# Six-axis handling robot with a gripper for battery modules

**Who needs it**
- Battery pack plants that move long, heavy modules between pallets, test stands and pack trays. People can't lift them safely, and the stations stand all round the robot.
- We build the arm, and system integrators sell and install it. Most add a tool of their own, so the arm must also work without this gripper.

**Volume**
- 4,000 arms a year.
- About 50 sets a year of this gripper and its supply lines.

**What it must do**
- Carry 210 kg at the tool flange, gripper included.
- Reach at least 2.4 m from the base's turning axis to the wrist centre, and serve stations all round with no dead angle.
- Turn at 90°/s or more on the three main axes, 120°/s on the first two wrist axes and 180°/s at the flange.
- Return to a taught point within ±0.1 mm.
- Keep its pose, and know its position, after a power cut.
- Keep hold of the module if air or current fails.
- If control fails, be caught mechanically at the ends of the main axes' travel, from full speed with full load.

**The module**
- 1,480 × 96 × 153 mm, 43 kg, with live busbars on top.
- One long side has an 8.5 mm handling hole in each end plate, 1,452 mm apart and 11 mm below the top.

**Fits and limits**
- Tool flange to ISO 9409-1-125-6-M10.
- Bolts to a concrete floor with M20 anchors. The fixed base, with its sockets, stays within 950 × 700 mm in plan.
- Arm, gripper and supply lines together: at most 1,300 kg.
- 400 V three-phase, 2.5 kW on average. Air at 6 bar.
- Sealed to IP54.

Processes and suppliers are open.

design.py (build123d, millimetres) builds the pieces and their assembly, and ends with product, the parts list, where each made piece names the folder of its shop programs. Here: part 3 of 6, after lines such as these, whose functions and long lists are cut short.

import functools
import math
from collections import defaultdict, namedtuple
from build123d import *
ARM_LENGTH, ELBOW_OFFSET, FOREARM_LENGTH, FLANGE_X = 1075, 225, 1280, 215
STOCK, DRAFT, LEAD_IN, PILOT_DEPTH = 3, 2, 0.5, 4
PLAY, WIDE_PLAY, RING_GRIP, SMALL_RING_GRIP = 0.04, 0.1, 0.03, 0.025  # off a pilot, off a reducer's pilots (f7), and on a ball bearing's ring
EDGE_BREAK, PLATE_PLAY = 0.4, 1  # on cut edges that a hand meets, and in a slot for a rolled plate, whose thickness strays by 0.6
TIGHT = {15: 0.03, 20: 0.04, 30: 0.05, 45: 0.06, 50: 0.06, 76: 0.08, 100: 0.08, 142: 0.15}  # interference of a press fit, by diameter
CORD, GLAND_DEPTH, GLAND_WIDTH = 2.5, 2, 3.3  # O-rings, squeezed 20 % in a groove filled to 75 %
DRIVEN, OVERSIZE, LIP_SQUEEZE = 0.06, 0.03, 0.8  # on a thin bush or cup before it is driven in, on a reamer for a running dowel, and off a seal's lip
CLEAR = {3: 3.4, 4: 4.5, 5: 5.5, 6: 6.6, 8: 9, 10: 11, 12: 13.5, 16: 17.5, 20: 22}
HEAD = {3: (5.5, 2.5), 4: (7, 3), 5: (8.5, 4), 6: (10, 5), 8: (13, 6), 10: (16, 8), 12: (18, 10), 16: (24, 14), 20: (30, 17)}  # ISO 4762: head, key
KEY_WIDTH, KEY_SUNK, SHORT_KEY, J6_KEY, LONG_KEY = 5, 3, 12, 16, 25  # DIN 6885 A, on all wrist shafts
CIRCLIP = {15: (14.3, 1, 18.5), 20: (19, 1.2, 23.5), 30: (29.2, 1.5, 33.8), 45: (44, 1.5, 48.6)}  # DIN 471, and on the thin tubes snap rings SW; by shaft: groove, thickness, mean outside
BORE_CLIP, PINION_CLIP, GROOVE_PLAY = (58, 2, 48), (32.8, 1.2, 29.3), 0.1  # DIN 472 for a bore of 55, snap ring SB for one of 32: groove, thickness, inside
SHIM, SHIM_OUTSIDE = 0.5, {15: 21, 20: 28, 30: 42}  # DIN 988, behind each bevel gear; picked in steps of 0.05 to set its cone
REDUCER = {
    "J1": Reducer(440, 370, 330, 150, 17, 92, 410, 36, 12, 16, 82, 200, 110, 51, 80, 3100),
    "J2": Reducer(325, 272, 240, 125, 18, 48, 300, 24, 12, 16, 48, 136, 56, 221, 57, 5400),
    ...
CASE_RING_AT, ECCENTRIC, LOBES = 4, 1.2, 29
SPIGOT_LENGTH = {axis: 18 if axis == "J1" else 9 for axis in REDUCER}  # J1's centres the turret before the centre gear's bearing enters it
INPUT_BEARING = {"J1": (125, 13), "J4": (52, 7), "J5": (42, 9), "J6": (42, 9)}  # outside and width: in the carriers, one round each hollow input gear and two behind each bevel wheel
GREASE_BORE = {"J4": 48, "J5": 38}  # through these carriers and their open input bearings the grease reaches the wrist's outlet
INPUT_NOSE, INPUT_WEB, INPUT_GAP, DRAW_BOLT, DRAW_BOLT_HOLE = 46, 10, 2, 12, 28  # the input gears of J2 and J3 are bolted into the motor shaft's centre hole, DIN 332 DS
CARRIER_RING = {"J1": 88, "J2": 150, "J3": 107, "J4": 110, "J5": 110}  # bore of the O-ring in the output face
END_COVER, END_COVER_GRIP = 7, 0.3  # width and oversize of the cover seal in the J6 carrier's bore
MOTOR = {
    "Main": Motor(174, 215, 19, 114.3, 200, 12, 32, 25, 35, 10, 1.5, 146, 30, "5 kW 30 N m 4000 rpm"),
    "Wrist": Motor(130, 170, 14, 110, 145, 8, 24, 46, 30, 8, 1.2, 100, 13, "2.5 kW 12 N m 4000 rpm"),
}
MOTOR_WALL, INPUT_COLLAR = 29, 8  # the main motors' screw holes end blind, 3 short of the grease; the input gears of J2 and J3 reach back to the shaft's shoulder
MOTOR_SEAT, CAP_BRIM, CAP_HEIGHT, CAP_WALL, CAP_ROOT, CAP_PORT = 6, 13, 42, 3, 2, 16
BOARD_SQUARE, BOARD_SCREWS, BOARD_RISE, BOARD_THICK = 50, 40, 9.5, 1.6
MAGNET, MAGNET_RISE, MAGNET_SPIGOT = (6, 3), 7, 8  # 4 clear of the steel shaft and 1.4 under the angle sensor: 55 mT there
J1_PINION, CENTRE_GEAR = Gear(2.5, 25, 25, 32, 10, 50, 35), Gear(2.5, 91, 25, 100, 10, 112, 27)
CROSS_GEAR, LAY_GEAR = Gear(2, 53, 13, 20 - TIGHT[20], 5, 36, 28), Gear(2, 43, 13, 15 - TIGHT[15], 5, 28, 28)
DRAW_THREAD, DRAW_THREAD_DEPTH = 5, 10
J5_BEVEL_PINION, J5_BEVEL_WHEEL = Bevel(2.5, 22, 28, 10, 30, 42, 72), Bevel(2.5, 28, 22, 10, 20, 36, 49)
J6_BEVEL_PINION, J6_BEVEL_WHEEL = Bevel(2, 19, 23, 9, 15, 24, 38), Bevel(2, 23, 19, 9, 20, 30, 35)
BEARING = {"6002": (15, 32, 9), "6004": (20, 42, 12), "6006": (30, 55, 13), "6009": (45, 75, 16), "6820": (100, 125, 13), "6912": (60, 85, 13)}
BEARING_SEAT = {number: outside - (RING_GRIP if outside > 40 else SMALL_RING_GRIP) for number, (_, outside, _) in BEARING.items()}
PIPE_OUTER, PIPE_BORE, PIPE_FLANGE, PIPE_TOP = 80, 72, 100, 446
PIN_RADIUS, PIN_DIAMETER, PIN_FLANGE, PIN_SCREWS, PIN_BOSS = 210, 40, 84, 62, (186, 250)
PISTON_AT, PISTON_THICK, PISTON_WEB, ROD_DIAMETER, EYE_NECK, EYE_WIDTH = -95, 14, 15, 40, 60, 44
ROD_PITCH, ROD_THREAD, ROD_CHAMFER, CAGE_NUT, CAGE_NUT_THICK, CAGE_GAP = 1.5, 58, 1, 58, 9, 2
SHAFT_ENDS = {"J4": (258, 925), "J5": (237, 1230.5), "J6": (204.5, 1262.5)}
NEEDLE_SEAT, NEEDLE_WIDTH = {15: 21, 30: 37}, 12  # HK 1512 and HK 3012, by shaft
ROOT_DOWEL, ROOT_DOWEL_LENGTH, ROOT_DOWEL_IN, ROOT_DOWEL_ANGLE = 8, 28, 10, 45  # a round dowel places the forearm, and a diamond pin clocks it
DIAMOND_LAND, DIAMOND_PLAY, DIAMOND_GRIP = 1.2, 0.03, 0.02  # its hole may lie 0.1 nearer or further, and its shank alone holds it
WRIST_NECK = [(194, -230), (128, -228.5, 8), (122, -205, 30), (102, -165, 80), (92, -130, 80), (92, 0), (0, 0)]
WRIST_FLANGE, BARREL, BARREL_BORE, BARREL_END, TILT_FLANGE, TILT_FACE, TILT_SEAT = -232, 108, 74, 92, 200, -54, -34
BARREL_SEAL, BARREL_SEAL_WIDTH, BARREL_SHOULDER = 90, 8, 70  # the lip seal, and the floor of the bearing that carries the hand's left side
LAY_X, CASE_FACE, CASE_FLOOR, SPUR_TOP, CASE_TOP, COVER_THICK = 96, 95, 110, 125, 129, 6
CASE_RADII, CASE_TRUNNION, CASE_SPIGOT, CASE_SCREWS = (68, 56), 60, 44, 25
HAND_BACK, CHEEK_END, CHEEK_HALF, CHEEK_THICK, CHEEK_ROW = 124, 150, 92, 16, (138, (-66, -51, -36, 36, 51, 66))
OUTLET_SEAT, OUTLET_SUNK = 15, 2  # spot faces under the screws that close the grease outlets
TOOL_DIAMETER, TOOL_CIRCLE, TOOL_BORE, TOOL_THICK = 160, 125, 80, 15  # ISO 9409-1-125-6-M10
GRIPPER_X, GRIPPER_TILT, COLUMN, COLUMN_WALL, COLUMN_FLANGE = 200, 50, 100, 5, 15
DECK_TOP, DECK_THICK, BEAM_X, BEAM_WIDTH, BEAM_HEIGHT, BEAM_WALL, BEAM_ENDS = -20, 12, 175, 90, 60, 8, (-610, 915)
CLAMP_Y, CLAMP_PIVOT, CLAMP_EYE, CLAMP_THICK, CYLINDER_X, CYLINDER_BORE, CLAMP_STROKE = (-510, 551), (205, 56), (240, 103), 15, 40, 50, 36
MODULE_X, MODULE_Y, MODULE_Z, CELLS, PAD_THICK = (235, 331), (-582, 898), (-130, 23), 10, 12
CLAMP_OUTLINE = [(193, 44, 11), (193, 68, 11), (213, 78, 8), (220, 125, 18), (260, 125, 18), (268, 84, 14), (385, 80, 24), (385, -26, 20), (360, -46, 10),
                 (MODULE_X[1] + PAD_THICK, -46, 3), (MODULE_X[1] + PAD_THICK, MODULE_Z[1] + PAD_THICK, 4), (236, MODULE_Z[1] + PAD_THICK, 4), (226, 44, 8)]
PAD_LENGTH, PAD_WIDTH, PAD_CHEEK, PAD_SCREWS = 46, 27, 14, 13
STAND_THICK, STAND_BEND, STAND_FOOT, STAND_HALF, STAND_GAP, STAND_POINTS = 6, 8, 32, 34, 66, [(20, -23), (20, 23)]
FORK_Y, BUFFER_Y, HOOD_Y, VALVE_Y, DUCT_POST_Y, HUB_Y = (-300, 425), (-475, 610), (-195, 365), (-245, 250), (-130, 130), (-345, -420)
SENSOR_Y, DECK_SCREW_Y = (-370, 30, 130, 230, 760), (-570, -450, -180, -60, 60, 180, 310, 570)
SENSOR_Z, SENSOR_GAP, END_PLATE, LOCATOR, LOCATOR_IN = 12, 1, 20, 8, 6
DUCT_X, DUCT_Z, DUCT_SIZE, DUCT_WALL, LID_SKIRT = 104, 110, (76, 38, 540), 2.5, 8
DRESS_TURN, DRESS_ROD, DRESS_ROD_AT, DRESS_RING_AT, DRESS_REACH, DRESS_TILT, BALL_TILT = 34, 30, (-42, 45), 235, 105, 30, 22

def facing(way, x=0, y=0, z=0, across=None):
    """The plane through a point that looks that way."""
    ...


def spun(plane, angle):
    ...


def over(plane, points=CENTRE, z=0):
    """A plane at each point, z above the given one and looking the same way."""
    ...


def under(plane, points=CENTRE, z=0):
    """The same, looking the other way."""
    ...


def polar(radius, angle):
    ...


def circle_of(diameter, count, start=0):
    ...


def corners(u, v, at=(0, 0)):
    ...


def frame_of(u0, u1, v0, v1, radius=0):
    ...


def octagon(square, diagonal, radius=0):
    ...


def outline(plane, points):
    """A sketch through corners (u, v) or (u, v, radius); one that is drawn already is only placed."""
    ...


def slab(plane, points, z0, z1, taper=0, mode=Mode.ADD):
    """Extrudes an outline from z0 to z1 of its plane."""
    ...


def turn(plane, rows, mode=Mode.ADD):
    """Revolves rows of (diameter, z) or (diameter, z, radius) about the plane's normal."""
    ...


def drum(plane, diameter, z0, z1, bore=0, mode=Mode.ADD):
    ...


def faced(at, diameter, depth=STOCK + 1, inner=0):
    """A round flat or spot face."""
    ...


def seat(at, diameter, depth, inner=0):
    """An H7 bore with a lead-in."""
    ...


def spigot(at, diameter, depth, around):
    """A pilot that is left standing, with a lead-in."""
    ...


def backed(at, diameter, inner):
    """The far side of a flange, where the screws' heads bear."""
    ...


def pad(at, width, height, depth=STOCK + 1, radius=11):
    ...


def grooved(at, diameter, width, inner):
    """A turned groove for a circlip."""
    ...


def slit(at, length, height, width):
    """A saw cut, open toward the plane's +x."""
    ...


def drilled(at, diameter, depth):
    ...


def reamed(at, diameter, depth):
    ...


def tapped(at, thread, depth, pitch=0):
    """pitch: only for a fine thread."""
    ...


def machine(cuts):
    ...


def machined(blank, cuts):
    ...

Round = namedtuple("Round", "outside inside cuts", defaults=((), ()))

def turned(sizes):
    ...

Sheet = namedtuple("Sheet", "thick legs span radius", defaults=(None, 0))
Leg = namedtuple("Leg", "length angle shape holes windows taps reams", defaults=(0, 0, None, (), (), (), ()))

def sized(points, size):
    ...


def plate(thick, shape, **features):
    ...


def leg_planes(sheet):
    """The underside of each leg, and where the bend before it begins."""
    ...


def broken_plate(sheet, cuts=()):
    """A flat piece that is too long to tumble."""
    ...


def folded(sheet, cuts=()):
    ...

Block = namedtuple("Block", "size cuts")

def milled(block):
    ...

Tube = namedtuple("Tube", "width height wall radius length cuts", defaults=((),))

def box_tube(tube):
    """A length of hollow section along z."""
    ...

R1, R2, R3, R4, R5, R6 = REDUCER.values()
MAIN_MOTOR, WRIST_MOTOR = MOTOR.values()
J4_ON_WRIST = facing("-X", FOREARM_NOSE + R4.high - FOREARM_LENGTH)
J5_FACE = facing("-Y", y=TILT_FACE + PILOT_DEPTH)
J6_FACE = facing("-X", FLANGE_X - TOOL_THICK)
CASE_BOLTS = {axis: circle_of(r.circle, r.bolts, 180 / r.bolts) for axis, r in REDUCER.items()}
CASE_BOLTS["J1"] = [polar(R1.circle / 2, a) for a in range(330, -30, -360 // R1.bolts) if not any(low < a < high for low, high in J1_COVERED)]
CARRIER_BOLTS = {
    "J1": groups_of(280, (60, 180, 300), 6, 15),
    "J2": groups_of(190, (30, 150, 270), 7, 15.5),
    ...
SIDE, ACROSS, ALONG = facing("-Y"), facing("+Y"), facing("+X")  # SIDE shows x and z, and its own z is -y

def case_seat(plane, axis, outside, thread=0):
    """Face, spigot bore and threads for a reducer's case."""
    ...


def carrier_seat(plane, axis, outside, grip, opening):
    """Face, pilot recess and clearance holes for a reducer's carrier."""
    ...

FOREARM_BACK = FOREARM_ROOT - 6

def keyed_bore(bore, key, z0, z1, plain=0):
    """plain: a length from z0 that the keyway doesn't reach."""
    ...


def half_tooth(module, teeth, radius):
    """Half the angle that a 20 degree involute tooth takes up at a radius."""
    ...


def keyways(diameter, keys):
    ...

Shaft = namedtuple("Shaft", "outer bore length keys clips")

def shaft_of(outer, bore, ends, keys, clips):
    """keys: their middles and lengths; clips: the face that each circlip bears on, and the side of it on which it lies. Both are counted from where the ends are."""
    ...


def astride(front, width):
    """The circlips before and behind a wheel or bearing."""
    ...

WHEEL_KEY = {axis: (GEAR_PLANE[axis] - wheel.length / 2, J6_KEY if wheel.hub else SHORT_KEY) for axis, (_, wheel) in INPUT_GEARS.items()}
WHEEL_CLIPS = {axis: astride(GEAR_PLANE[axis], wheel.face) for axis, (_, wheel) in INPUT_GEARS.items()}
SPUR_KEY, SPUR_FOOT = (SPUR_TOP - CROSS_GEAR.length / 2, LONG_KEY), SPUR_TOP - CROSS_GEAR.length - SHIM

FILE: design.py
# The inner shaft is located by a 6002 in the nose of the J5 bevel pinion, right behind its own pinion; its tail floats in a needle cup
NOSE_SHOULDER = J6_BEVEL_PINION.back + BEARING["6002"][2]
OUTER_SHAFT = shaft_of(45, 36.6, SHAFT_ENDS["J4"], (WHEEL_KEY["J4"], (911, SHORT_KEY)), astride(FOREARM_BACK + BEARING["6009"][2], BEARING["6009"][2]) + WHEEL_CLIPS["J4"])
MIDDLE_SHAFT = shaft_of(30, 20.4, SHAFT_ENDS["J5"], (WHEEL_KEY["J5"], (1219.5, SHORT_KEY)), [(FOREARM_LENGTH - J5_BEVEL_PINION.back - BEARING["6006"][2], -1), *WHEEL_CLIPS["J5"]])
INNER_SHAFT = shaft_of(15, 0, SHAFT_ENDS["J6"], (WHEEL_KEY["J6"], (1252, SHORT_KEY)), [(FOREARM_LENGTH - NOSE_SHOULDER, -1), WHEEL_CLIPS["J6"][0]])
CROSS_SHAFT = shaft_of(20, 0, (15, SPUR_TOP + 3), ((25, SHORT_KEY), SPUR_KEY), [(J6_BEVEL_WHEEL.back + BEARING["6004"][2], 1), (SPUR_TOP, 1)])
LAY_SHAFT = shaft_of(15, 0, (17, SPUR_TOP + 3), ((27, SHORT_KEY), SPUR_KEY), [(J6_BEVEL_PINION.back + BEARING["6002"][2], 1), (SPUR_TOP, 1)])
INNER_DRAW, CROSS_DRAW, LAY_DRAW = (tapped(end, DRAW_THREAD, DRAW_THREAD_DEPTH) for end in (under(Plane.XY), over(Plane.XY, z=CROSS_SHAFT.length), over(Plane.XY, z=LAY_SHAFT.length)))
OUTER_SEAT, OUTER_SEAT_DEPTH = NEEDLE_SEAT[30], 34  # all needle cups lie beyond the gears' hubs and keyways
NEEDLE_SEATS = reamed(under(Plane.XY) + over(Plane.XY, z=MIDDLE_SHAFT.length), NEEDLE_SEAT[15], 54)


def clip_grooves(sizes):
    floor, thick, _ = CIRCLIP[sizes.outer]
    width = thick + GROOVE_PLAY
    return grooved([Plane.XY.offset(z - width * (side < 0)) for z, side in sizes.clips], sizes.outer + 1, width, floor)


def keyed_shaft(sizes, cuts=()):
    return turned(Round([(sizes.outer, sizes.length)], [(sizes.bore, sizes.length)] * bool(sizes.bore), [clip_grooves(sizes), *keyways(sizes.outer, sizes.keys), *cuts]))


def make_outer_shaft():
    with BuildPart() as shaft:
        add(keyed_shaft(OUTER_SHAFT))
        drum(Plane.XY, OUTER_SEAT, 0, OUTER_SEAT_DEPTH, mode=Mode.SUBTRACT)
    return shaft.part


def make_middle_shaft():
    return keyed_shaft(MIDDLE_SHAFT, [NEEDLE_SEATS])


def make_inner_shaft():
    return keyed_shaft(INNER_SHAFT, [INNER_DRAW])


def make_cross_shaft():
    return keyed_shaft(CROSS_SHAFT, [CROSS_DRAW])


def make_lay_shaft():
    return keyed_shaft(LAY_SHAFT, [LAY_DRAW])


# ================================================================ wrist
WRIST_BACK = J4_ON_WRIST.origin.X
CARTRIDGE_CLIP = -WRIST_BACK - J5_BEVEL_PINION.back
CARTRIDGE_LENGTH, CARTRIDGE_SHOULDER, CARTRIDGE_BORE = CARTRIDGE_CLIP + 6, CARTRIDGE_CLIP - BEARING["6006"][2], 35
CARTRIDGE = Round([(84, 6), (76 + TIGHT[76], 28), (66, CARTRIDGE_LENGTH)],
                  [(NEEDLE_SEAT[30], NEEDLE_WIDTH + 2), (CARTRIDGE_BORE, CARTRIDGE_SHOULDER - 3), (45, CARTRIDGE_SHOULDER), (BEARING_SEAT["6006"], CARTRIDGE_LENGTH)],
                  [grooved(over(Plane.XY, z=CARTRIDGE_CLIP), BORE_CLIP[0], 2.15, 0)])
WRIST_NIPPLE = facing("+Z", -185, 0, 60)
WRIST_OUTLET = WRIST_NIPPLE.offset(-OUTLET_SUNK)
WRIST_CUTS = [
    *carrier_seat(J4_ON_WRIST, "J4", 224, WRIST_FLANGE - WRIST_BACK, 40),
    faced(over(J4_ON_WRIST, z=-6), 85, 6),
    seat(over(J4_ON_WRIST, z=-30), 76, 24),
    backed(under(ALONG, z=WRIST_FLANGE), 224, 140),
    *carrier_seat(J5_FACE, "J5", TILT_FLANGE + 8, TILT_SEAT - TILT_FACE - PILOT_DEPTH, 40),
    faced(over(ACROSS, CARRIER_BOLTS["J5"], TILT_SEAT), 13.5, 6),
    faced(over(SIDE, z=18), BARREL_BORE + 2 * STOCK, -J5_FACE.origin.Y - 18, 40),  # room for the J5 bevel wheel
    faced(over(ACROSS, z=BARREL_END), BARREL + 8, inner=40),
    seat(over(ACROSS, z=BARREL_END - BARREL_SEAL_WIDTH), BARREL_SEAL, BARREL_SEAL_WIDTH),
    seat(over(ACROSS, z=BARREL_SHOULDER), BEARING_SEAT["6912"], BARREL_END - BARREL_SEAL_WIDTH - BARREL_SHOULDER),
    faced([WRIST_OUTLET], OUTLET_SEAT),
    tapped([WRIST_OUTLET], 8, 26),
]


@functools.cache
def wrist_skin():
    back = WRIST_BACK - PILOT_DEPTH
    with BuildPart() as wrist:
        turn(ALONG, [(0, back - 4), (WRIST_NECK[0][0], back - 2), *WRIST_NECK])
        turn(ACROSS, [(0, TILT_FACE - 4), (TILT_FLANGE, TILT_FACE - 2), (TILT_FLANGE, TILT_SEAT + 1, 5), (BARREL + 12, TILT_SEAT + 5, 12), (BARREL, 10, 60),
                      (BARREL, BARREL_END + 2), (0, BARREL_END + 3.5)])
        for way in ("+Z", "-Z"):
            slab(facing(way), frame_of(back + 2, WRIST_FLANGE - 3, 80, 104, 3), 0, 42, DRAFT)  # lug for the zero mark
        turn(WRIST_NIPPLE, [(0, -14), (34, -14), (22, 0), (0, 0)])
    return wrist.part


@functools.cache
def wrist_core():
    with BuildPart() as core:
        drum(ALONG, 70, WRIST_BACK - 60, 0)
        drum(ACROSS, BARREL_BORE, TILT_FACE - 50, BARREL_END + 50)
    return core.part


def make_wrist_body():
    with BuildPart() as wrist:
        add(wrist_skin())
        add(wrist_core(), mode=Mode.SUBTRACT)
        machine(WRIST_CUTS)
    return wrist.part


def make_bevel_cartridge():
    return turned(CARTRIDGE)


TILT_RING = Round([(R5.flange, R5.low - 6, 4)], [(R5.body, R5.low - 6)], [tapped(under(Plane.XY, CASE_BOLTS["J5"]), R5.bolt, 10)])


def make_tilt_ring():
    return turned(TILT_RING)


CHEEK_FACE = J5_FACE.offset(R5.high)
CHEEK_POINTS = [(CHEEK_ROW[0], z) for z in CHEEK_ROW[1]]
CHEEK_DOWELS, CHEEK_NIPPLE = [(CHEEK_ROW[0], -80), (CHEEK_ROW[0], 80)], CHEEK_FACE.offset(46)  # the dowels carry the torque of J5

CHEEK_HOLLOW = [(0, -28), (R5.body - 9, -28), (R5.body - 4, -STOCK), (R5.body - 6, 24), (170, 38), (0, 38)]
CHEEK_CUTS = [
    pad(under(CHEEK_FACE, [(13, 0)]), 290, 262),
    case_seat(J5_FACE, "J5", 0)[1],
    faced(over(CHEEK_FACE, CASE_BOLTS["J5"] + CHEEK_POINTS, CHEEK_THICK - 1), 14),
    drilled(under(CHEEK_FACE, CHEEK_DOWELS), CLEAR[8], CHEEK_THICK + 4),  # pilots
    drilled(under(CHEEK_FACE, CASE_BOLTS["J5"] + CHEEK_POINTS), CLEAR[8], CHEEK_THICK),
    reamed(over(CHEEK_FACE, CHEEK_DOWELS, CHEEK_THICK + 1), 10, CHEEK_THICK + 2),  # and on into the hand housing
    tapped([CHEEK_NIPPLE], 8, 11),
]


def cheek_casting():
    radius = R5.flange / 2 + 2
    with BuildPart() as cheek:
        slab(CHEEK_FACE, [(-radius, -radius, radius - 1), (40, -radius, 120), (CHEEK_END, -CHEEK_HALF, 8), (CHEEK_END, CHEEK_HALF, 8), (40, radius, 120), (-radius, radius, radius - 1)],
             -STOCK, CHEEK_THICK + 1, DRAFT)
        turn(CHEEK_FACE, [(0, 10), (210, 10), (206, 34, 8), (176, 46, 12), (0, 46)])
        turn(CHEEK_FACE, CHEEK_HOLLOW, Mode.SUBTRACT)
    return cheek.part


def make_wrist_cheek():
    return machined(cheek_casting(), CHEEK_CUTS)


LAY_AXIS = facing("+Y", LAY_X)
HAND_FACE = J6_FACE.origin.X - R6.high
CASE_POINTS = corners(CASE_SCREWS, CASE_SCREWS)
HAND_NIPPLE, HAND_OUTLET = facing("+Z", LAY_X, 25, 34), facing("-X", HAND_BACK + OUTLET_SUNK, 25, -65)  # J6's grease comes in at the bevels and leaves at the reducer's far rim
HAND_CUTS = [
    pad(over(ALONG, z=HAND_FACE), 216, 212),
    seat(over(ALONG, z=HAND_FACE - SPIGOT_LENGTH["J6"] - 1), R6.body, SPIGOT_LENGTH["J6"] + 1),
    faced(over(ALONG, z=131), 126, 11),
    faced(over(ALONG, z=109), 52, 22),
    faced(over(ALONG, z=107), 40, 2),
    tapped(under(J6_FACE, CASE_BOLTS["J6"], R6.high), R6.bolt, 11),
    pad(over(LAY_AXIS, [(12, 0)], CASE_FACE), 110, 96, 6),
    seat(over(LAY_AXIS, z=12), CASE_SPIGOT, CASE_FACE - 12),
    tapped(over(LAY_AXIS, CASE_POINTS, CASE_FACE), 8, 16),
    pad(over(CHEEK_FACE, [(CHEEK_ROW[0], 0)]), 46, 2 * CHEEK_HALF + 16),
    tapped(over(CHEEK_FACE, CHEEK_POINTS), 8, 17),
    faced([HAND_OUTLET], OUTLET_SEAT),
    tapped([HAND_NIPPLE, HAND_OUTLET], 8, 21),
    reamed(over(CHEEK_FACE, CHEEK_DOWELS), 10, 10),  # through the cheek
]


def hand_casting():
    with BuildPart() as hand:
        turn(ALONG, [(0, 103), (64, 103, 6), (70, HAND_BACK), (168, HAND_BACK, 6), (R6.flange - 1, 137, 6), (R6.flange, HAND_FACE + STOCK), (0, HAND_FACE + STOCK)])
        slab(facing("-X", HAND_FACE), frame_of(CHEEK_FACE.origin.Y - STOCK, -30, -CHEEK_HALF, CHEEK_HALF, 5), -STOCK, HAND_FACE - HAND_BACK - 1, DRAFT)
        turn(LAY_AXIS, [(0, -24), (62, -24, 14), (62, 70), (0, 70)])
        slab(LAY_AXIS, frame_of(-36, 50, -37, 37, 12), 60, CASE_FACE + STOCK)
        turn(HAND_NIPPLE, [(0, -8), (24, -8), (20, 0), (0, 0)])
        split(bisect_by=ACROSS.offset(CASE_FACE + STOCK), keep=Keep.BOTTOM)
        turn(ALONG, [(0, 134), (118, 134), (120, 145), (R6.body - 7, 145), (R6.body - 6, 160), (0, 160)], Mode.SUBTRACT)
    return hand.part


def make_hand_housing():
    return machined(hand_casting(), HAND_CUTS)


LID_SCREWS = [polar(62, a) for a in (75, 130, 180, 230, 285)] + [(LAY_X + u, v) for u, v in (polar(51, a) for a in (-100, -35, 35, 100))]
GEAR_CASE_CUTS = [
    pad(over(ACROSS, [(42, 0)], CASE_TOP), 236, 152),
    faced(over(ACROSS, z=CASE_FLOOR), CROSS_GEAR.module * CROSS_GEAR.teeth + 7, CASE_TOP - CASE_FLOOR),
    faced(over(LAY_AXIS, z=CASE_FLOOR), LAY_GEAR.module * LAY_GEAR.teeth + 7, CASE_TOP - CASE_FLOOR),
    *[cut for axis, number, bore in ((ACROSS, "6004", 36), (LAY_AXIS, "6002", 27)) for cut in (
        faced(over(axis, z=SPUR_FOOT + LEAD_IN), BEARING[number][1] + 2, CASE_FLOOR - SPUR_FOOT - LEAD_IN),  # room for the gear's hub
        seat(over(axis, z=SPUR_FOOT - BEARING[number][2]), BEARING_SEAT[number], BEARING[number][2] + LEAD_IN),
        faced(over(axis, z=44), bore, SPUR_FOOT - BEARING[number][2] - 44))],
    faced(over(LAY_AXIS, CASE_POINTS, CASE_FLOOR - 8), 14, 8),
    drilled(over(LAY_AXIS, CASE_POINTS, CASE_FLOOR - 8), CLEAR[8], 12),
    tapped(over(ACROSS, LID_SCREWS, CASE_TOP), 5, 12),
    faced(under(ACROSS, z=J6_BEVEL_WHEEL.back), 76),
    faced(under(LAY_AXIS, z=J6_BEVEL_PINION.back), 60),
    spigot(under(ACROSS, z=CASE_FACE), CASE_TRUNNION - PLAY / 2, CASE_FACE - J6_BEVEL_WHEEL.back, 104),  # g6: it slides into the 6912 and floats there
    spigot(under(LAY_AXIS, z=CASE_FACE), CASE_SPIGOT - PLAY / 2, CASE_FACE - J6_BEVEL_PINION.back, 112),  # g6 in the hand: it sets the last bevel pinion on its wheel's axis
    seat(under(ACROSS, z=J6_BEVEL_WHEEL.back + 12), BEARING_SEAT["6004"], 12),
    seat(under(LAY_AXIS, z=J6_BEVEL_PINION.back + 9), BEARING_SEAT["6002"], 9),
]


def case_outline(less=0):
    """Two circles and their tangents, as corners with radii."""
    large, small = (r - less for r in CASE_RADII)
    lean = math.asin((large - small) / LAY_X)
    top = [(-large, large / math.tan(math.pi / 4 - lean / 2), large), (LAY_X + small, small * math.tan(math.pi / 4 - lean / 2), small)]
    return top + [(u, -v, r) for u, v, r in top[::-1]]


def gear_case_casting():
    with BuildPart() as case:
        loft([outline(ACROSS.offset(y), case_outline(less)) for y, less in ((CASE_FACE + 1, 1), (CASE_TOP + STOCK, 0))])
        turn(ACROSS, [(0, J6_BEVEL_WHEEL.back - STOCK), (CASE_TRUNNION + 4, J6_BEVEL_WHEEL.back - STOCK), (CASE_TRUNNION + 8, 100), (0, 100)])
        turn(LAY_AXIS, [(0, J6_BEVEL_PINION.back - STOCK), (CASE_SPIGOT + 4, J6_BEVEL_PINION.back - STOCK), (CASE_SPIGOT + 8, CASE_FACE - 2), (100, CASE_FACE - 2), (104, 100), (0, 100)])
        for axis, diameter in ((ACROSS, 104), (LAY_AXIS, 76)):
            turn(axis, [(0, CASE_FLOOR + STOCK), (diameter, CASE_FLOOR + STOCK, 4), (diameter + 2, 140), (0, 140)], Mode.SUBTRACT)
    return case.part


def make_gear_case():
    return machined(gear_case_casting(), GEAR_CASE_CUTS)


GASKET, GASKET_SET = plate(1, case_outline(), holes=sized(LID_SCREWS, CLEAR[5]), windows=[case_outline(12.5)]), 0.8
GEAR_COVER = plate(COVER_THICK, case_outline(), taps=[(0, 0, 8)])
GEAR_COVER_CUTS = [drilled(over(Plane.XY, LID_SCREWS, COVER_THICK), CLEAR[5], COVER_THICK + 1)]
TOOL_POINTS, TOOL_DOWEL = circle_of(TOOL_CIRCLE, 6, 30), [(TOOL_CIRCLE / 2, 0)]
FLANGE_LENGTH = TOOL_THICK + PILOT_DEPTH
TOOL_FLANGE = Round([(TOOL_DIAMETER, FLANGE_LENGTH, 1)], [(R6.carrier, PILOT_DEPTH), (TOOL_BORE, FLANGE_LENGTH)],
                    [faced(over(Plane.XY, CARRIER_BOLTS["J6"], FLANGE_LENGTH - 8.5), 14, 8.5), drilled(over(Plane.XY, CARRIER_BOLTS["J6"], FLANGE_LENGTH - 8.5), CLEAR[8], 8),
                     tapped(over(Plane.XY, TOOL_POINTS, FLANGE_LENGTH), 10, TOOL_THICK + 3), reamed(over(Plane.XY, TOOL_DOWEL, FLANGE_LENGTH), 10, 9)])


def make_gasket():
    return folded(GASKET)


def make_gear_cover():
    return folded(GEAR_COVER, GEAR_COVER_CUTS)


def make_tool_flange():
    return turned(TOOL_FLANGE)


# ================================================================ encoders
BOARD_POINTS = corners(BOARD_SCREWS / 2, BOARD_SCREWS / 2)[::2]


def cap_points(motor):
    return circle_of(motor.cap + CAP_BRIM, 4)


def cap_skin(motor):
    across = motor.cap + 2 * CAP_BRIM
    with BuildPart() as cap:
        slab(Plane.XY, octagon(across, across - 2, 12), 0, CAP_WALL, DRAFT)
        turn(Plane.XY, [(0, 0), (motor.cap, 0), (motor.cap - 6, CAP_HEIGHT, 10), (0, CAP_HEIGHT)])
        brim = cap.faces().filter_by(Plane.XY).sort_by(Axis.Z)[1]
        fillet(brim.inner_wires()[0].edges(), CAP_ROOT)
    return cap.part


def encoder_cap(motor):
    roof = CAP_HEIGHT - CAP_WALL
    with BuildPart() as cap:
        add(cap_skin(motor))
        turn(Plane.XY, [(0, 0), (motor.cap - 2 * CAP_WALL, 0), (motor.cap - 2 * CAP_WALL - 6, roof, 7), (0, roof)], Mode.SUBTRACT)
        Hole(CAP_PORT / 2)
        with Locations(*cap_points(motor)):
            Hole(CLEAR[4] / 2)
    return cap.part


def make_main_encoder_cap():
    return encoder_cap(MAIN_MOTOR)


def make_wrist_encoder_cap():
    return encoder_cap(WRIST_MOTOR)


def make_encoder_board():
    with BuildPart() as board:
        with BuildSketch():
            Rectangle(BOARD_SQUARE, BOARD_SQUARE)
            with Locations(*BOARD_POINTS):
                Circle(1.6, mode=Mode.SUBTRACT)
        extrude(amount=BOARD_THICK)
    return board.part


# ================================================================ gripper
BEAM_TOP, BEAM_FRONT, FOOT_THICK = DECK_TOP + BEAM_HEIGHT, BEAM_X + BEAM_WIDTH / 2, 12
DECK_FACE, BEAM_FACE = Plane.XY.offset(DECK_TOP), facing("+X", BEAM_FRONT)
BEAM_AXIS = facing("+Y", BEAM_X, BEAM_ENDS[0], DECK_TOP + BEAM_HEIGHT / 2)
COLUMN_LENGTH = GRIPPER_X - COLUMN_FLANGE - (DECK_TOP + FOOT_THICK) / math.sin(math.radians(GRIPPER_TILT))
FOOT_POINTS = [(x, y) for x in (-70, 10, 90) for y in (-66, 66)]
DECK_POINTS = [(BEAM_X, y) for y in DECK_SCREW_Y]
FORK_POINTS = [(156, y + v) for y in FORK_Y for v in (-16, 16)]
STAND_SEATS = [facing("+Z", CYLINDER_X, y + side * (STAND_GAP / 2 + STAND_THICK + STAND_BEND + STAND_FOOT), DECK_TOP, across=(0, -side, 0)) for y in CLAMP_Y for side in (-1, 1)]
DUCT_POST_SEATS = [facing("+Z", DUCT_X - 6, y + math.copysign(40, y), DECK_TOP, across=(0, -y, 0)) for y in DUCT_POST_Y]
VALVE_SEATS, HUB_SEATS = over(DECK_FACE, [(-55, y) for y in VALVE_Y]), over(DECK_FACE, [(-85, y) for y in HUB_Y])
PIVOT_AHEAD, PIVOT_HEIGHT = 16, 30
PIVOT_SEATS = [facing("+Z", CLAMP_PIVOT[0] - PIVOT_AHEAD, y, BEAM_TOP) for y in CLAMP_Y]
FOOT_PAIR, VALVE_POINTS, HUB_POINTS, PIVOT_POINTS, BUFFER_POINTS = [(11, -16), (11, 16)], [(-62, 0), (62, 0)], [(-82, 0), (82, 0)], corners(12, 19, (-10, 0)), [(-40, 0), (40, 0)]
BUFFER_SEATS, SENSOR_SEATS = over(BEAM_FACE, [(y, 20) for y in BUFFER_Y]), over(BEAM_FACE, [(y, SENSOR_Z) for y in SENSOR_Y])
LOCATOR_SEATS = over(BEAM_FACE, [(y + side * (END_PLATE - LOCATOR_IN), SENSOR_Z) for y, side in zip(MODULE_Y, (1, -1))])
READER_SEAT, GAUGE_SEAT, LOOM_HOLE = over(Plane.XY, [(BEAM_X, 70), (BEAM_X, 790), (BEAM_X - 5, -45)], BEAM_TOP)
READER_POINTS, GAUGE_POINTS, GAUGE_PORTS = [(0, -42), (0, 42)], [(0, -88), (0, 88)], [(-14, 10), (-14, 45)]
HOOD_POINTS = [(10, -90), (10, 90)]
HOOD_SEATS = [facing("-X", BEAM_FRONT + 2, y, 8, across=(0, 0, 1)) for y in HOOD_Y]


def on_deck(seats, points):
    return [(p.origin.X, p.origin.Y) for s in seats for p in over(s, points)]


def on_beam(planes):
    return [Plane(BEAM_AXIS.location.inverse() * p.location) for p in planes]


def driver_slots(z):
    """Windows in a plate with its middle at z, through which a straight driver reaches the tool flange's screws."""
    tilt = math.radians(GRIPPER_TILT)
    return [sized(corners(14, 6, (v / math.sin(tilt) - z / math.tan(tilt), u)), 6) for u, v in TOOL_POINTS]


PILOT_SEAT, PILOT_OUT = 50, 7
TOOL_PILOT = Round([(TOOL_BORE - PLAY, PILOT_OUT), (PILOT_SEAT + TIGHT[PILOT_SEAT], PILOT_OUT + 12)], [(30, PILOT_OUT + 12)])  # centres the gripper in the flange
PILOT_BORE = seat(under(Plane.XY, z=COLUMN_FLANGE + 0.5), PILOT_SEAT, COLUMN_FLANGE + 0.5)
DRESS_EAR = Plane(Rot(0, 0, DRESS_TURN))
HOLDER_AT, HOLDER_POINTS = (128, DRESS_ROD_AT[1]), [(0, -16), (0, 16)]
COLUMN_PLATE = plate(COLUMN_FLANGE, [(*on_deck([DRESS_EAR], [p[:2]])[0], p[2]) for p in ((-85, -85, 84), (85, -85, 84), (85, 12, 10), (150, 12, 10), (150, 85, 10), (-85, 85, 84))],
                     holes=sized(TOOL_POINTS, CLEAR[10]) + [(0, 0, PILOT_SEAT - 4)], reams=sized(TOOL_DOWEL, 10))
COLUMN_PLATE_CUTS = [drilled([p for s in over(DRESS_EAR, [HOLDER_AT], COLUMN_FLANGE) for p in over(s, HOLDER_POINTS)], CLEAR[8], COLUMN_FLANGE + 1)]
COLUMN_FOOT = plate(FOOT_THICK, frame_of(-98, 121, -84, 84, 14), holes=[(8, 0, 50)], windows=driver_slots(DECK_TOP + FOOT_THICK / 2), taps=sized(FOOT_POINTS, 10))
DECK = plate(DECK_THICK, [(BEAM_FRONT - 22, -630, 8), (BEAM_FRONT - 22, 630, 8), (0, 630, 6), (0, 440, 30), (-130, 320, 30), (-130, -280, 20), (-185, -300, 20), (-185, -465, 20), (0, -465, 14), (0, -630, 6)],
             holes=sized(DECK_POINTS + FORK_POINTS, CLEAR[8]), windows=[frame_of(30, 115, a, b, 18) for a, b in ((-425, -200), (200, 425))] + driver_slots(DECK_TOP - DECK_THICK / 2),
             taps=sized(on_deck(STAND_SEATS, STAND_POINTS), 8) + sized(on_deck(DUCT_POST_SEATS, FOOT_PAIR) + on_deck(VALVE_SEATS, VALVE_POINTS) + on_deck(HUB_SEATS, HUB_POINTS), 6))
DECK_CUTS = [drilled(over(Plane.XY, FOOT_POINTS, DECK_THICK), CLEAR[10], DECK_THICK + 1)]
BEAM = Tube(BEAM_WIDTH, BEAM_HEIGHT, BEAM_WALL, BEAM_WALL + 1, BEAM_ENDS[1] - BEAM_ENDS[0], [
    tapped(on_beam(under(DECK_FACE, DECK_POINTS + FORK_POINTS)), 8, 12),
    tapped(on_beam([p for s in PIVOT_SEATS for p in over(s, PIVOT_POINTS)]), 6, 12),
    tapped(on_beam([p for s in BUFFER_SEATS for p in over(s, BUFFER_POINTS)] + [p for s in HOOD_SEATS for p in under(s, HOOD_POINTS, 2)]), 5, 11),
    tapped(on_beam(over(READER_SEAT, READER_POINTS) + over(GAUGE_SEAT, GAUGE_POINTS)), 5, 11),
    tapped(on_beam(SENSOR_SEATS), 12, 11, pitch=1),
    tapped(on_beam(LOCATOR_SEATS), 10, 12),
    drilled(on_beam([LOOM_HOLE]), 25, BEAM_WALL + 1)])
HOOD = Sheet(2, [Leg(80, holes=sized(HOOD_POINTS, CLEAR[5])), Leg(BEAM_WIDTH - 3, 90), Leg(60, 90)], (-120, 120), 2)
FORK = Sheet(8, [Leg(56, holes=sized([(16, -16), (16, 16)], CLEAR[8])), Leg(58, 90), Leg(104, -90)], (-40, 40), 16)
STAND_EYE = CLAMP_EYE[1] - DECK_TOP - STAND_THICK - STAND_BEND
STAND_SIDE = [(0, STAND_HALF, 0), (24, STAND_HALF, 0), (STAND_EYE + 17, 17, 14)]
CYLINDER_STAND = Sheet(STAND_THICK, [Leg(STAND_FOOT), Leg(angle=90, shape=STAND_SIDE + [(u, -v, r) for u, v, r in STAND_SIDE[::-1]], reams=[(STAND_EYE, 0, 12)])],
                       (-STAND_HALF, STAND_HALF), STAND_BEND)
STAND_CUTS = [drilled(over(Plane.XY, STAND_POINTS, STAND_THICK), CLEAR[8], STAND_THICK + 1)]
DUCT_POST = Sheet(4, [Leg(32, holes=sized(FOOT_PAIR, CLEAR[6])), Leg(DUCT_Z - DECK_TOP - 16, 90), Leg(32, -90, taps=[(21, v, 4) for _, v in FOOT_PAIR])], (-28, 28), 4)
DUCT_AXIS = facing("-Y", DUCT_X, DUCT_SIZE[2] / 2, DUCT_Z)  # the middle of its underside
DUCT_SCREWS = [p for s in DUCT_POST_SEATS for p in over(Plane(s.location * leg_planes(DUCT_POST)[2][0].location), [h[:2] for h in DUCT_POST.legs[2].taps], DUCT_POST.thick + DUCT_WALL)]
DUCT_CUTS = [drilled([Plane(DUCT_AXIS.location.inverse() * p.location) for p in DUCT_SCREWS], CLEAR[4], DUCT_WALL + 1)]
DUCT_HALF, LID_HALF = DUCT_SIZE[0] / 2, DUCT_SIZE[0] / 2 + DUCT_WALL


def channel(half, back, tips):
    """The section of the duct or its lid."""
    floor = back + math.copysign(DUCT_WALL, tips - back)
    side = [(half, back), (half, tips), (half - DUCT_WALL, tips), (half - DUCT_WALL, floor)]
    return side + [(-u, v) for u, v in side[::-1]]


DUCT, DUCT_LID = channel(DUCT_HALF, 0, DUCT_SIZE[1]), channel(LID_HALF, DUCT_SIZE[1] + DUCT_WALL, DUCT_SIZE[1] - LID_SKIRT)
CLAMP_ARM = plate(CLAMP_THICK, CLAMP_OUTLINE, reams=[(*CLAMP_PIVOT, 12 + OVERSIZE), (*CLAMP_EYE, 10 + OVERSIZE)])
PAD_SEATS = [facing("+Y", x, MODULE_Z[1], CLAMP_THICK / 2) for x in (263, 310)] + [facing("+X", MODULE_X[1], -16, CLAMP_THICK / 2, across=(0, -1, 0))]  # their working faces
PAD_HOLES = [facing("+Y", side * PAD_SCREWS, PAD_WIDTH / 2, PAD_THICK + PAD_CHEEK / 2) for side in (-1, 1)]
CLAMP_ARM_CUTS = [tapped([Plane(s.location * p.location).offset((CLAMP_THICK - PAD_WIDTH) / 2) for s in PAD_SEATS for p in PAD_HOLES], 4, CLAMP_THICK + 2)]
PIVOT_RISE, CLAMP_SLOT = CLAMP_PIVOT[1] - BEAM_TOP, CLAMP_THICK + PLATE_PLAY
PIVOT_BLOCK = Block((60, 54, PIVOT_HEIGHT), [pad(over(Plane.XY, z=3), 80, CLAMP_SLOT, PIVOT_HEIGHT - 2, 7.5), drilled(over(Plane.XY, PIVOT_POINTS, PIVOT_HEIGHT), CLEAR[6], PIVOT_HEIGHT + 1),
                                             reamed([facing("+Y", PIVOT_AHEAD, 27, PIVOT_RISE)], 12, 55)])
CLAMP_PAD = Block((PAD_LENGTH, PAD_WIDTH, PAD_THICK + PAD_CHEEK), [pad(over(Plane.XY, [(0, -PLATE_PLAY / 2)], PAD_THICK), PAD_LENGTH + 20, CLAMP_SLOT, PAD_CHEEK + 1, 7.5),
                                                                   drilled(PAD_HOLES, CLEAR[4], (PAD_WIDTH - CLAMP_THICK) / 2 + 1)])
BUFFER = Block((120, 24, MODULE_X[0] - BEAM_FRONT), [faced(over(Plane.XY, BUFFER_POINTS, 9), 10, 6), drilled(over(Plane.XY, BUFFER_POINTS, 9), CLEAR[5], 9.5)])
HOLDER_SET_SCREW = facing("+Y", 0, 28, -DRESS_ROD_AT[0])
ROD_HOLDER = Block((40, 56, 62), [seat([facing("+X", -21, 0, -DRESS_ROD_AT[0])], DRESS_ROD + 0.2, 41), tapped(under(Plane.XY, HOLDER_POINTS), 8, 17), tapped([HOLDER_SET_SCREW], 8, 16)])
RING_THICK, RING_OUTER, RING_BORE = 40, 132, 104
RING_SET_SCREW, RING_EAR, EAR_HALF = facing("-X", -DRESS_REACH - 28, 0, RING_THICK / 2), 88, 14
PINCH_SCREWS = [facing("+Y", RING_EAR - 8, EAR_HALF, z) for z in (10, RING_THICK - 10)]
RING_SIDE = [(RING_EAR, EAR_HALF, 2), (RING_OUTER / 2, EAR_HALF, 12), (41, RING_OUTER / 2, 64), (-36, RING_OUTER / 2, 60), (-66, 24, 12), (-DRESS_REACH - 28, 24, 4)]
RING_OUTLINE = RING_SIDE + [(u, -v, r) for u, v, r in RING_SIDE[::-1]]
RING_CUTS = [seat(over(Plane.XY, z=RING_THICK / 2) + under(Plane.XY, z=RING_THICK / 2), RING_BORE, RING_THICK / 2),
             seat([facing("+Y", -DRESS_REACH, -25, RING_THICK / 2)], DRESS_ROD + 0.2, 49), slit([facing("+Y", RING_BORE / 2 + 18, -1, RING_THICK / 2)], 40, RING_THICK + 2, 2),
             tapped([RING_SET_SCREW], 8, 18), drilled(PINCH_SCREWS, CLEAR[6], EAR_HALF - 1), tapped([p.offset(-EAR_HALF) for p in PINCH_SCREWS], 6, EAR_HALF + 3)]
DRESS_TUBE = Shaft(DRESS_ROD, 22, 170, (), ())


def make_column_plate():
    return folded(COLUMN_PLATE, [*COLUMN_PLATE_CUTS, PILOT_BORE])


def make_tool_pilot():
    return turned(TOOL_PILOT)


def make_column():
    with BuildPart() as column:
        drum(Plane.XY, COLUMN, 0, COLUMN_LENGTH + COLUMN, COLUMN - 2 * COLUMN_WALL)
        split(bisect_by=Plane(Pos(0, 0, COLUMN_LENGTH) * Rot(0, GRIPPER_TILT - 90, 0)), keep=Keep.BOTTOM)
    return column.part


def make_column_foot():
    return folded(COLUMN_FOOT)


def make_deck():
    return broken_plate(DECK, DECK_CUTS)


def make_beam():
    return box_tube(BEAM)


def make_hood():
    return folded(HOOD)


def make_fork():
    return folded(FORK)


def make_cylinder_stand():
    return folded(CYLINDER_STAND, STAND_CUTS)


def make_duct_post():
    return folded(DUCT_POST)


def trunking(section, cuts=()):
    with BuildPart() as piece:
        slab(Plane.XY, section, 0, DUCT_SIZE[2])
        machine(cuts)
    return piece.part


def make_duct():
    return trunking(DUCT, DUCT_CUTS)


def make_duct_lid():
    return trunking(DUCT_LID)


def make_clamp_arm():
    return folded(CLAMP_ARM, CLAMP_ARM_CUTS)


def make_pivot_block():
    return milled(PIVOT_BLOCK)


def make_clamp_pad():
    return milled(CLAMP_PAD)


def make_buffer():
    return milled(BUFFER)


def make_rod_holder():
    return milled(ROD_HOLDER)


def make_dress_tube():
    with BuildPart() as tube:
        drum(Plane.XY, DRESS_TUBE.outer, 0, DRESS_TUBE.length, DRESS_TUBE.bore)
    return tube.part


def make_dress_ring():
    with BuildPart() as ring:
        slab(Plane.XY, RING_OUTLINE, 0, RING_THICK)
        machine(RING_CUTS)
    return ring.part


# ================================================================ bought: cycloidal reducers, inside
def levels(r):
    """From the output face: the tops of output plate, first bearing, discs and second bearing, and the height of a bearing or disc."""
    top, row = round(0.24 * r.height), round(0.14 * r.height) - 1
    return top, top + row, top + 3 * row + 3, top + 4 * row + 3, row


def input_bearings(axis):
    """Where they sit in the carrier."""
    plate_top, _, _, end, _ = levels(REDUCER[axis])
    return [Plane.XY.offset(z) for z in (*{"J5": [0], "J6": [plate_top]}.get(axis, ()), end - INPUT_BEARING[axis][1])] if axis in INPUT_BEARING else []


def face_groove(plane, bore):
    drum(plane, bore + CORD + GLAND_WIDTH, 0, GLAND_DEPTH, bore + CORD - GLAND_WIDTH, Mode.SUBTRACT)


def make_o_ring(bore):
    with BuildPart() as ring:
        Torus((bore + CORD) / 2, CORD / 2)
    return ring.part


def make_reducer_case(axis):
    r = REDUCER[axis]
    plate_top, first, second, end, _ = levels(r)
    body, race, spigot_end = r.body - WIDE_PLAY, r.carrier - 6, r.high + SPIGOT_LENGTH[axis]
    tail = [(body, spigot_end), (r.body - 8, spigot_end), (r.body - 8, end)] if end > spigot_end else [(body, end)]
    with BuildPart() as case:
        turn(Plane.XY, [(r.carrier + 6, 5), (body, 5), (body, r.low), (r.flange - 2, r.low), (r.flange, r.low + 1), (r.flange, r.high), (body, r.high), *tail,
                        (race, end), (race, plate_top + 1), (r.carrier + 6, plate_top + 1)])
        drum(Plane.XY.offset(r.high + CASE_RING_AT), r.body, -GLAND_WIDTH / 2, GLAND_WIDTH / 2, r.body - 2 * GLAND_DEPTH, Mode.SUBTRACT)
        with BuildSketch(Plane.XY.offset(first + 1)):  # the ring of pins
            with PolarLocations(race / 2, LOBES + 1, 3):
                Circle(r.carrier / 70)
        extrude(amount=second - first - 2)
        with Locations(*CASE_BOLTS[axis]):
            Hole((r.bolt if axis == "J1" else CLEAR[r.bolt]) / 2)
    return case.part


def make_reducer_carrier(axis):
    r = REDUCER[axis]
    plate_top, first, second, end, _ = levels(r)
    with BuildPart() as carrier:
        turn(Plane.XY, [(0, 0), (r.carrier - 1, 0), (r.carrier - WIDE_PLAY, LEAD_IN), (r.carrier - WIDE_PLAY, plate_top), (0.8 * r.carrier, plate_top), (0.8 * r.carrier, first), (0, first)])
        for post in over(Plane.XY, circle_of(r.cranks, 3, 60)):
            drum(post, r.carrier / 7, first, second)
        drum(Plane.XY, 0.8 * r.carrier, second, end)
        drum(Plane.XY, GREASE_BORE.get(axis, r.bore + 0.1), 0, end, mode=Mode.SUBTRACT)
        if axis in CARRIER_RING:
            face_groove(Plane.XY, CARRIER_RING[axis])
        machine([faced(over(Plane.XY, circle_of(r.cranks, 3), plate_top), r.carrier / 10, end), faced(over(Plane.XY, CARRIER_BOLTS[axis]), r.screw, plate_top - 1)])
        for plane in input_bearings(axis):
            drum(plane, INPUT_BEARING[axis][0], 0, INPUT_BEARING[axis][1], mode=Mode.SUBTRACT)
            if axis == "J1":  # clear of the inner ring
                drum(plane, r.sun + 4, -2, 0, mode=Mode.SUBTRACT)
    return carrier.part


def make_reducer_bearing(axis):
    r = REDUCER[axis]
    return turned(Round([(r.carrier - 6.1, levels(r)[4])], [(0.8 * r.carrier, levels(r)[4])]))


def make_reducer_seal(axis):
    return make_shaft_seal(REDUCER[axis].carrier, REDUCER[axis].carrier + 6, 8)


def make_reducer_disc(axis):
    """The lobes stop just short of the pins"""
    r = REDUCER[axis]
    crest, step = (r.carrier - 6) / 2 - r.carrier / 70 - ECCENTRIC - 0.3, 360 / LOBES
    with BuildPart() as disc:
        with BuildSketch():
            with BuildLine():
                for k in range(2 * LOBES):
                    ThreePointArc(polar(crest - 2, k * step / 2), polar(crest - 4 * (k % 2), (k + 0.5) * step / 2), polar(crest - 2, (k + 1) * step / 2))
            make_face()
            Circle(r.bore / 2 + 3, mode=Mode.SUBTRACT)
            with PolarLocations(r.cranks / 2, 3):
                Circle(r.carrier / 13, mode=Mode.SUBTRACT)
            with PolarLocations(r.cranks / 2, 3, 60):
                Circle(r.carrier / 14 + 2, mode=Mode.SUBTRACT)
        extrude(amount=levels(r)[4])
    return disc.part


def make_reducer_crank(axis):
    r = REDUCER[axis]
    plate_top, first, _, end, row = levels(r)
    with BuildPart() as crank:
        drum(Plane.XY, r.carrier / 10, plate_top, r.height)
        for k, cam in enumerate(over(Plane.XY, [(ECCENTRIC, 0), (-ECCENTRIC, 0)], first + 1)):
            drum(cam, r.carrier / 6.5, k * (row + 1), k * (row + 1) + row)
        drum(Plane.XY, r.cranks - r.sun - 0.6, end + 3, r.height)
    return crank.part


def make_reducer_input(axis):
    r = REDUCER[axis]
    end, top = levels(r)[3], r.height
    with BuildPart() as gear:
        drum(Plane.XY, r.sun, end + (INPUT_GAP if axis in ("J1", "J2", "J3") else 0.5), top)
        if axis == "J1":  # a keyed sleeve round the cable pipe, with a shouldered journal below
            drum(Plane.XY, CENTRE_GEAR.bore + 6, end, top)
            drum(Plane.XY, CENTRE_GEAR.bore, end - INPUT_BEARING[axis][1], end)
            drum(Plane.XY, r.sun, top, top + 7)
            drum(Plane.XY, CENTRE_GEAR.bore + RING_GRIP, top, top + 47)
            slab(Plane.XY, frame_of(0, CENTRE_GEAR.bore / 2 + 3, -CENTRE_GEAR.key / 2, CENTRE_GEAR.key / 2), top + 7, top + 31)
            drum(Plane.XY, PIPE_OUTER + 4, 0, top + 47, mode=Mode.SUBTRACT)
        elif axis in ("J2", "J3"):  # a cup on the motor's shaft, drawn against its shoulder
            mouth = top + INPUT_COLLAR
            floor = mouth + MAIN_MOTOR.shoulder - MAIN_SHAFT_END.origin.Z - 1
            drum(Plane.XY, INPUT_NOSE, floor - INPUT_WEB, mouth, CLEAR[DRAW_BOLT])
            keyed_bore(MAIN_MOTOR.shaft, MAIN_MOTOR.key, floor, mouth)
        elif axis == "J4":  # hollow, with a socket for the outer shaft
            drum(Plane.XY, r.bore, 10, top)
            drum(Plane.XY, r.sun, top, top + 1)
            drum(Plane.XY, 58, top + 1, top + 30)
            drum(Plane.XY, MIDDLE_SHAFT.outer + 3, 0, top + 30, mode=Mode.SUBTRACT)
            keyed_bore(OUTER_SHAFT.outer - TIGHT[OUTER_SHAFT.outer], KEY_WIDTH, top + 2, top + 30)
        else:  # journals, and a shouldered shank for the bevel wheel
            journals, shank, key = ((-1, top), (-26, top), -14) if axis == "J5" else ((17, top + 1), (17, top + 21), top + 11)
            drum(Plane.XY, r.bore, *journals)
            add(turned(Round([(J5_BEVEL_WHEEL.bore, shank[1] - shank[0])])).moved(Pos(0, 0, shank[0])))
            machine(keyways(J5_BEVEL_WHEEL.bore, [(key, SHORT_KEY)]))
    return gear.part


def make_bevel(gear):
    """Straight teeth of full depth, with a tooth on +x: on the back cone they are those of a spur gear."""
    cone, reach = math.atan2(gear.teeth, gear.mate), gear.module * math.hypot(gear.teeth, gear.mate) / 2
    sin, cos, toe = math.sin(cone), math.cos(cone), 1 - gear.face / reach
    spur_teeth, pitch = gear.teeth / cos, reach * sin / cos

    def rim(modules, share=1):
        """Diameter and z so far over the pitch cone, at a share of the way from apex to heel."""
        return 2 * share * (reach * sin + modules * gear.module * cos), share * (reach * cos - modules * gear.module * sin)

    def gap(share):
        radii = [pitch + modules * gear.module for modules in (-1.25, 0, 1.1)]
        left, right = ([polar(share * r, side * (180 / spur_teeth - half_tooth(gear.module, spur_teeth, r))) for r in radii] for side in (-1, 1))
        edges = [Edge.make_three_point_arc(*left), Edge.make_line(left[2], right[2]), Edge.make_three_point_arc(*right[::-1]), Edge.make_line(right[0], left[0])]
        return Face(Wire(edges)).moved(Plane((0, 0, share * reach / cos), x_dir=(cos, 0, -sin), z_dir=(sin, 0, cos)).location)

    with BuildPart() as bevel:
        front, heel = rim(-1.5, toe), rim(-2)
        turn(Plane.XY, [(0, front[1]), front, rim(1, toe), rim(1), heel, (gear.hub, heel[1]), (gear.hub, gear.back - SHIM), (0, gear.back - SHIM)])
        tooth_gap = loft([gap(toe - 0.05), gap(1.05)], ruled=True, mode=Mode.PRIVATE)
        with PolarLocations(0, gear.teeth, 180 / gear.teeth):
            add(tooth_gap, mode=Mode.SUBTRACT)
        nosed = gear is J5_BEVEL_PINION
        keyed_bore(gear.bore - TIGHT[gear.bore], KEY_WIDTH, 0, gear.back - SHIM, (NOSE_SHOULDER + 5) * nosed)
        if nosed:  # the seat of the inner shaft's bearing
            drum(Plane.XY, BEARING_SEAT["6002"], 0, NOSE_SHOULDER, mode=Mode.SUBTRACT)
            drum(Plane.XY.offset(J6_BEVEL_PINION.back), PINION_CLIP[0], -PINION_CLIP[1] - GROOVE_PLAY, 0, mode=Mode.SUBTRACT)
    return bevel.part

# ================================================================ bought: servo motors, the shaft along +z from the flange
MAIN_SHAFT_END = Plane.XY.offset(MAIN_MOTOR.shoulder + MAIN_MOTOR.hub + 4)


def motor_room(m):
    """The room inside: its diameter and its ends, and the ends of the iron."""
    return m.square - 26, -m.length + 16, -m.flange - 4, -m.length + 62, -m.flange - 22


def make_motor_housing(size):
    m = MOTOR[size]
    room, back, front, iron_back, iron_front = motor_room(m)
    diagonal = m.circle - HEAD[m.bolt][0] - 4
    with BuildPart() as housing:
        slab(Plane.XY, frame_of(-m.square / 2, m.square / 2, -m.square / 2, m.square / 2, 12), -m.flange, 0)
        slab(Plane.XY, octagon(m.square - 3, diagonal - 3, 4), -m.length, -m.flange)
        for z0, z1 in ((iron_front, -m.flange), (-m.length, iron_back)):  # end shields
            slab(Plane.XY, octagon(m.square, diagonal, 4), z0, z1)
        drum(Plane.XY, m.pilot - PLAY, 0, MOTOR_SEAT - GLAND_DEPTH)
        face_groove(Plane.XY.offset(-m.length), m.cap - 4)
        slab(facing("+X", m.square / 2, 0, 32 - m.length), frame_of(-22, 22, -22, 22, 4), -2, 6)  # power socket
        drum(facing("+X", m.square / 2, 0, 32 - m.length), 28, 6, 18)
        for post in under(Plane.XY, BOARD_POINTS, -m.length):
            drum(post, 7, 0, BOARD_RISE, 3)
        drum(Plane.XY, room, back, front, mode=Mode.SUBTRACT)
        drum(Plane.XY, m.shaft + 36, back - 12, front + 12, mode=Mode.SUBTRACT)
        drum(Plane.XY, m.shaft + 7, -m.length, 5, mode=Mode.SUBTRACT)
        machine([faced(over(Plane.XY, circle_of(m.circle, 4, 45), -m.flange), CLEAR[m.bolt], m.flange), faced(over(Plane.XY, cap_points(m), -m.length), 4, 10)])
    return housing.part


def make_motor_stator(size):
    room, _, _, back, front = motor_room(MOTOR[size])
    bore = 0.6 * room
    with BuildPart() as stator:
        turn(Plane.XY, [(bore, back), (bore + 8, back), (bore + 8, back - 14, 5), (room - 8, back - 14, 5), (room - 8, back), (room, back),
                        (room, front), (room - 8, front), (room - 8, front + 14, 5), (bore + 8, front + 14, 5), (bore + 8, front), (bore, front)])
    return stator.part


def make_motor_rotor(size):
    m = MOTOR[size]
    room, back, _, iron_back, iron_front = motor_room(m)
    clip = m.shoulder + m.hub
    with BuildPart() as rotor:
        drum(Plane.XY, m.shaft + 6, -m.length, m.shoulder)
        drum(Plane.XY, 0.6 * room - 2, iron_back, iron_front)
        drum(Plane.XY, 0.7 * room, back + 22.3, back + 27)  # brake disc
        drum(Plane.XY, m.shaft, m.shoulder, clip + 4)
        drum(Plane.XY, m.shaft, clip, clip + m.clip, m.shaft - m.clip, Mode.SUBTRACT)
        slab(Plane.XY, frame_of(0, m.shaft / 2 + 3, -m.key / 2, m.key / 2), m.shoulder + 3, clip - 3)
        drum(Plane.XY, MAGNET_SPIGOT, -m.length, 8 - m.length, mode=Mode.SUBTRACT)
        if m is MAIN_MOTOR:
            drum(MAIN_SHAFT_END, DRAW_BOLT, -DRAW_BOLT_HOLE, 0, mode=Mode.SUBTRACT)
    return rotor.part


def make_motor_brake(size):
    m = MOTOR[size]
    return turned(Round([(motor_room(m)[0] - 12, 22)], [(m.shaft + 20, 22)]))


def make_motor_bearing(size):
    return turned(Round([(MOTOR[size].shaft + 36, 12)], [(MOTOR[size].shaft + 6.06, 12)]))


# ================================================================ bought: machine elements
def sleeve(bore, outside, length):
    with BuildPart() as piece:
        drum(Plane.XY, outside, 0, length, bore)
    return piece.part


def revolved(rows):
    with BuildPart() as piece:
        turn(Plane.XY, rows)
    return piece.part


def make_screw(thread, length):
    head, key = HEAD[thread]
    with BuildPart() as screw:
        turn(Plane.XY, [(0, -length), (thread, -length), (thread, 0), (head, 0), (head, 0.9 * thread), (head - 0.2 * thread, thread), (0, thread)])
        slab(Plane.XY, circle_of(key / math.cos(math.pi / 6), 6), 0.45 * thread, thread, mode=Mode.SUBTRACT)
    return screw.part


def make_set_screw():
    with BuildPart() as screw:
        drum(Plane.XY, 8, -12, 0)
        slab(Plane.XY, circle_of(4.6, 6), -4, 0, mode=Mode.SUBTRACT)
    return screw.part


def make_screw_plug():
    with BuildPart() as plug:
        drum(Plane.XY, 10, -8, 0)
        slab(Plane.XY, circle_of(5.8, 6), -4, 0, mode=Mode.SUBTRACT)
    return plug.part


def make_nut():
    with BuildPart() as nut:
        slab(Plane.XY, circle_of(10 / math.cos(math.pi / 6), 6), 0, 5.2)
        Hole(3)
    return nut.part


def make_cage_nut():
    with BuildPart() as nut:
        turn(Plane.XY, [(ROD_DIAMETER, 0), (CAGE_NUT, 0), (CAGE_NUT, CAGE_NUT_THICK - 2), (CAGE_NUT - 8, CAGE_NUT_THICK), (ROD_DIAMETER, CAGE_NUT_THICK)])
        with PolarLocations(CAGE_NUT / 2, 4):
            Box(5, 6, 2 * CAGE_NUT_THICK, mode=Mode.SUBTRACT)
    return nut.part


def make_bearing_ring(number, inner):
    bore, outside, width = BEARING[number]
    race = bore + 0.32 * (outside - bore) + (0 if inner else 0.1)
    side = 0 if inner else 0.3
    edge = bore if inner else outside
    return revolved([(edge, side), (race, side), (race, 0.25 * width), (race + 0.3 * (outside - bore), width / 2), (race, 0.75 * width), (race, width - side), (edge, width - side)])


def make_shaft_seal(shaft, outside, width):
    wall, lip = (outside - shaft) / 4, shaft - LIP_SQUEEZE
    return revolved([(lip, 0), (outside, 0), (outside, width), (outside - wall, width), (outside - wall, 2), (shaft + wall, 2), (shaft + wall, width - 2), (lip, width - 2)])


def make_end_cover():
    outside = R6.bore + END_COVER_GRIP
    return revolved([(0, 0), (outside, 0), (outside, END_COVER - 1), (outside - 1, END_COVER), (outside - 4, END_COVER), (outside - 4, 2), (0, 2)])


def make_diamond_pin():
    """Its head bears on two lands, toward +y and -y."""
    half = [(DIAMOND_LAND / 2, -ROOT_DOWEL / 2), (0.4 * ROOT_DOWEL, 0), (DIAMOND_LAND / 2, ROOT_DOWEL / 2)]
    with BuildPart() as pin:
        drum(Plane.XY, ROOT_DOWEL + DIAMOND_GRIP, 0, ROOT_DOWEL_IN)
        drum(Plane.XY, ROOT_DOWEL - DIAMOND_PLAY, ROOT_DOWEL_IN, ROOT_DOWEL_LENGTH)
        levels = pin.edges().filter_by(GeomType.CIRCLE).group_by(Axis.Z)
        chamfer(levels[0] + levels[-1], LEAD_IN)
        for angle in (0, 180):
            slab(spun(Plane.XY, angle), [*half, (ROOT_DOWEL, ROOT_DOWEL / 2), (ROOT_DOWEL, -ROOT_DOWEL / 2)], ROOT_DOWEL_IN, ROOT_DOWEL_LENGTH, mode=Mode.SUBTRACT)
    return pin.part


def make_circlip(groove, thick, edge):
    with BuildPart() as clip:
        drum(Plane.XY, max(groove, edge), 0, thick, min(groove, edge))
        slab(Plane.XY, frame_of(-groove, 0, -2, 2), 0, thick, mode=Mode.SUBTRACT)
    return clip.part


def make_motor_circlip(size):
    m = MOTOR[size]
    return make_circlip(m.shaft - m.clip, m.clip, m.shaft + 4 * m.clip)


def make_key(length):
    with BuildPart() as key:
        with BuildSketch():
            SlotOverall(length, KEY_WIDTH)
        extrude(amount=KEY_WIDTH)
    return key.part


def make_grease_nipple():
    with BuildPart() as nipple:
        turn(Plane.XY, [(0, -5.5), (8, -5.5), (8, 1), (5, 5), (4.5, 7), (6.5, 9), (4, 11), (0, 11)])
        slab(Plane.XY, circle_of(12.6, 6), 0, 4)
    return nipple.part


def make_eye_bolt():
    with BuildPart() as bolt:
        turn(Plane.XY, [(0, -30), (20, -30), (20, 0), (40, 0), (38, 8), (20, 16), (0, 16)])
        turn(facing("+X", z=40), [(40, -8, 7), (72, -8, 7), (72, 8, 7), (40, 8, 7)])
    return bolt.part


def make_rod_eye():
    with BuildPart() as eye:
        drum(ACROSS, 80, -EYE_WIDTH / 2, EYE_WIDTH / 2)
        turn(Plane.XY, [(0, -EYE_NECK - 36), (24, -EYE_NECK - 36), (24, -EYE_NECK), (ROD_DIAMETER, -EYE_NECK), (ROD_DIAMETER, -25), (0, -25)])
        drum(ACROSS, PIN_DIAMETER + PLAY, -EYE_WIDTH, EYE_WIDTH, mode=Mode.SUBTRACT)
    return eye.part
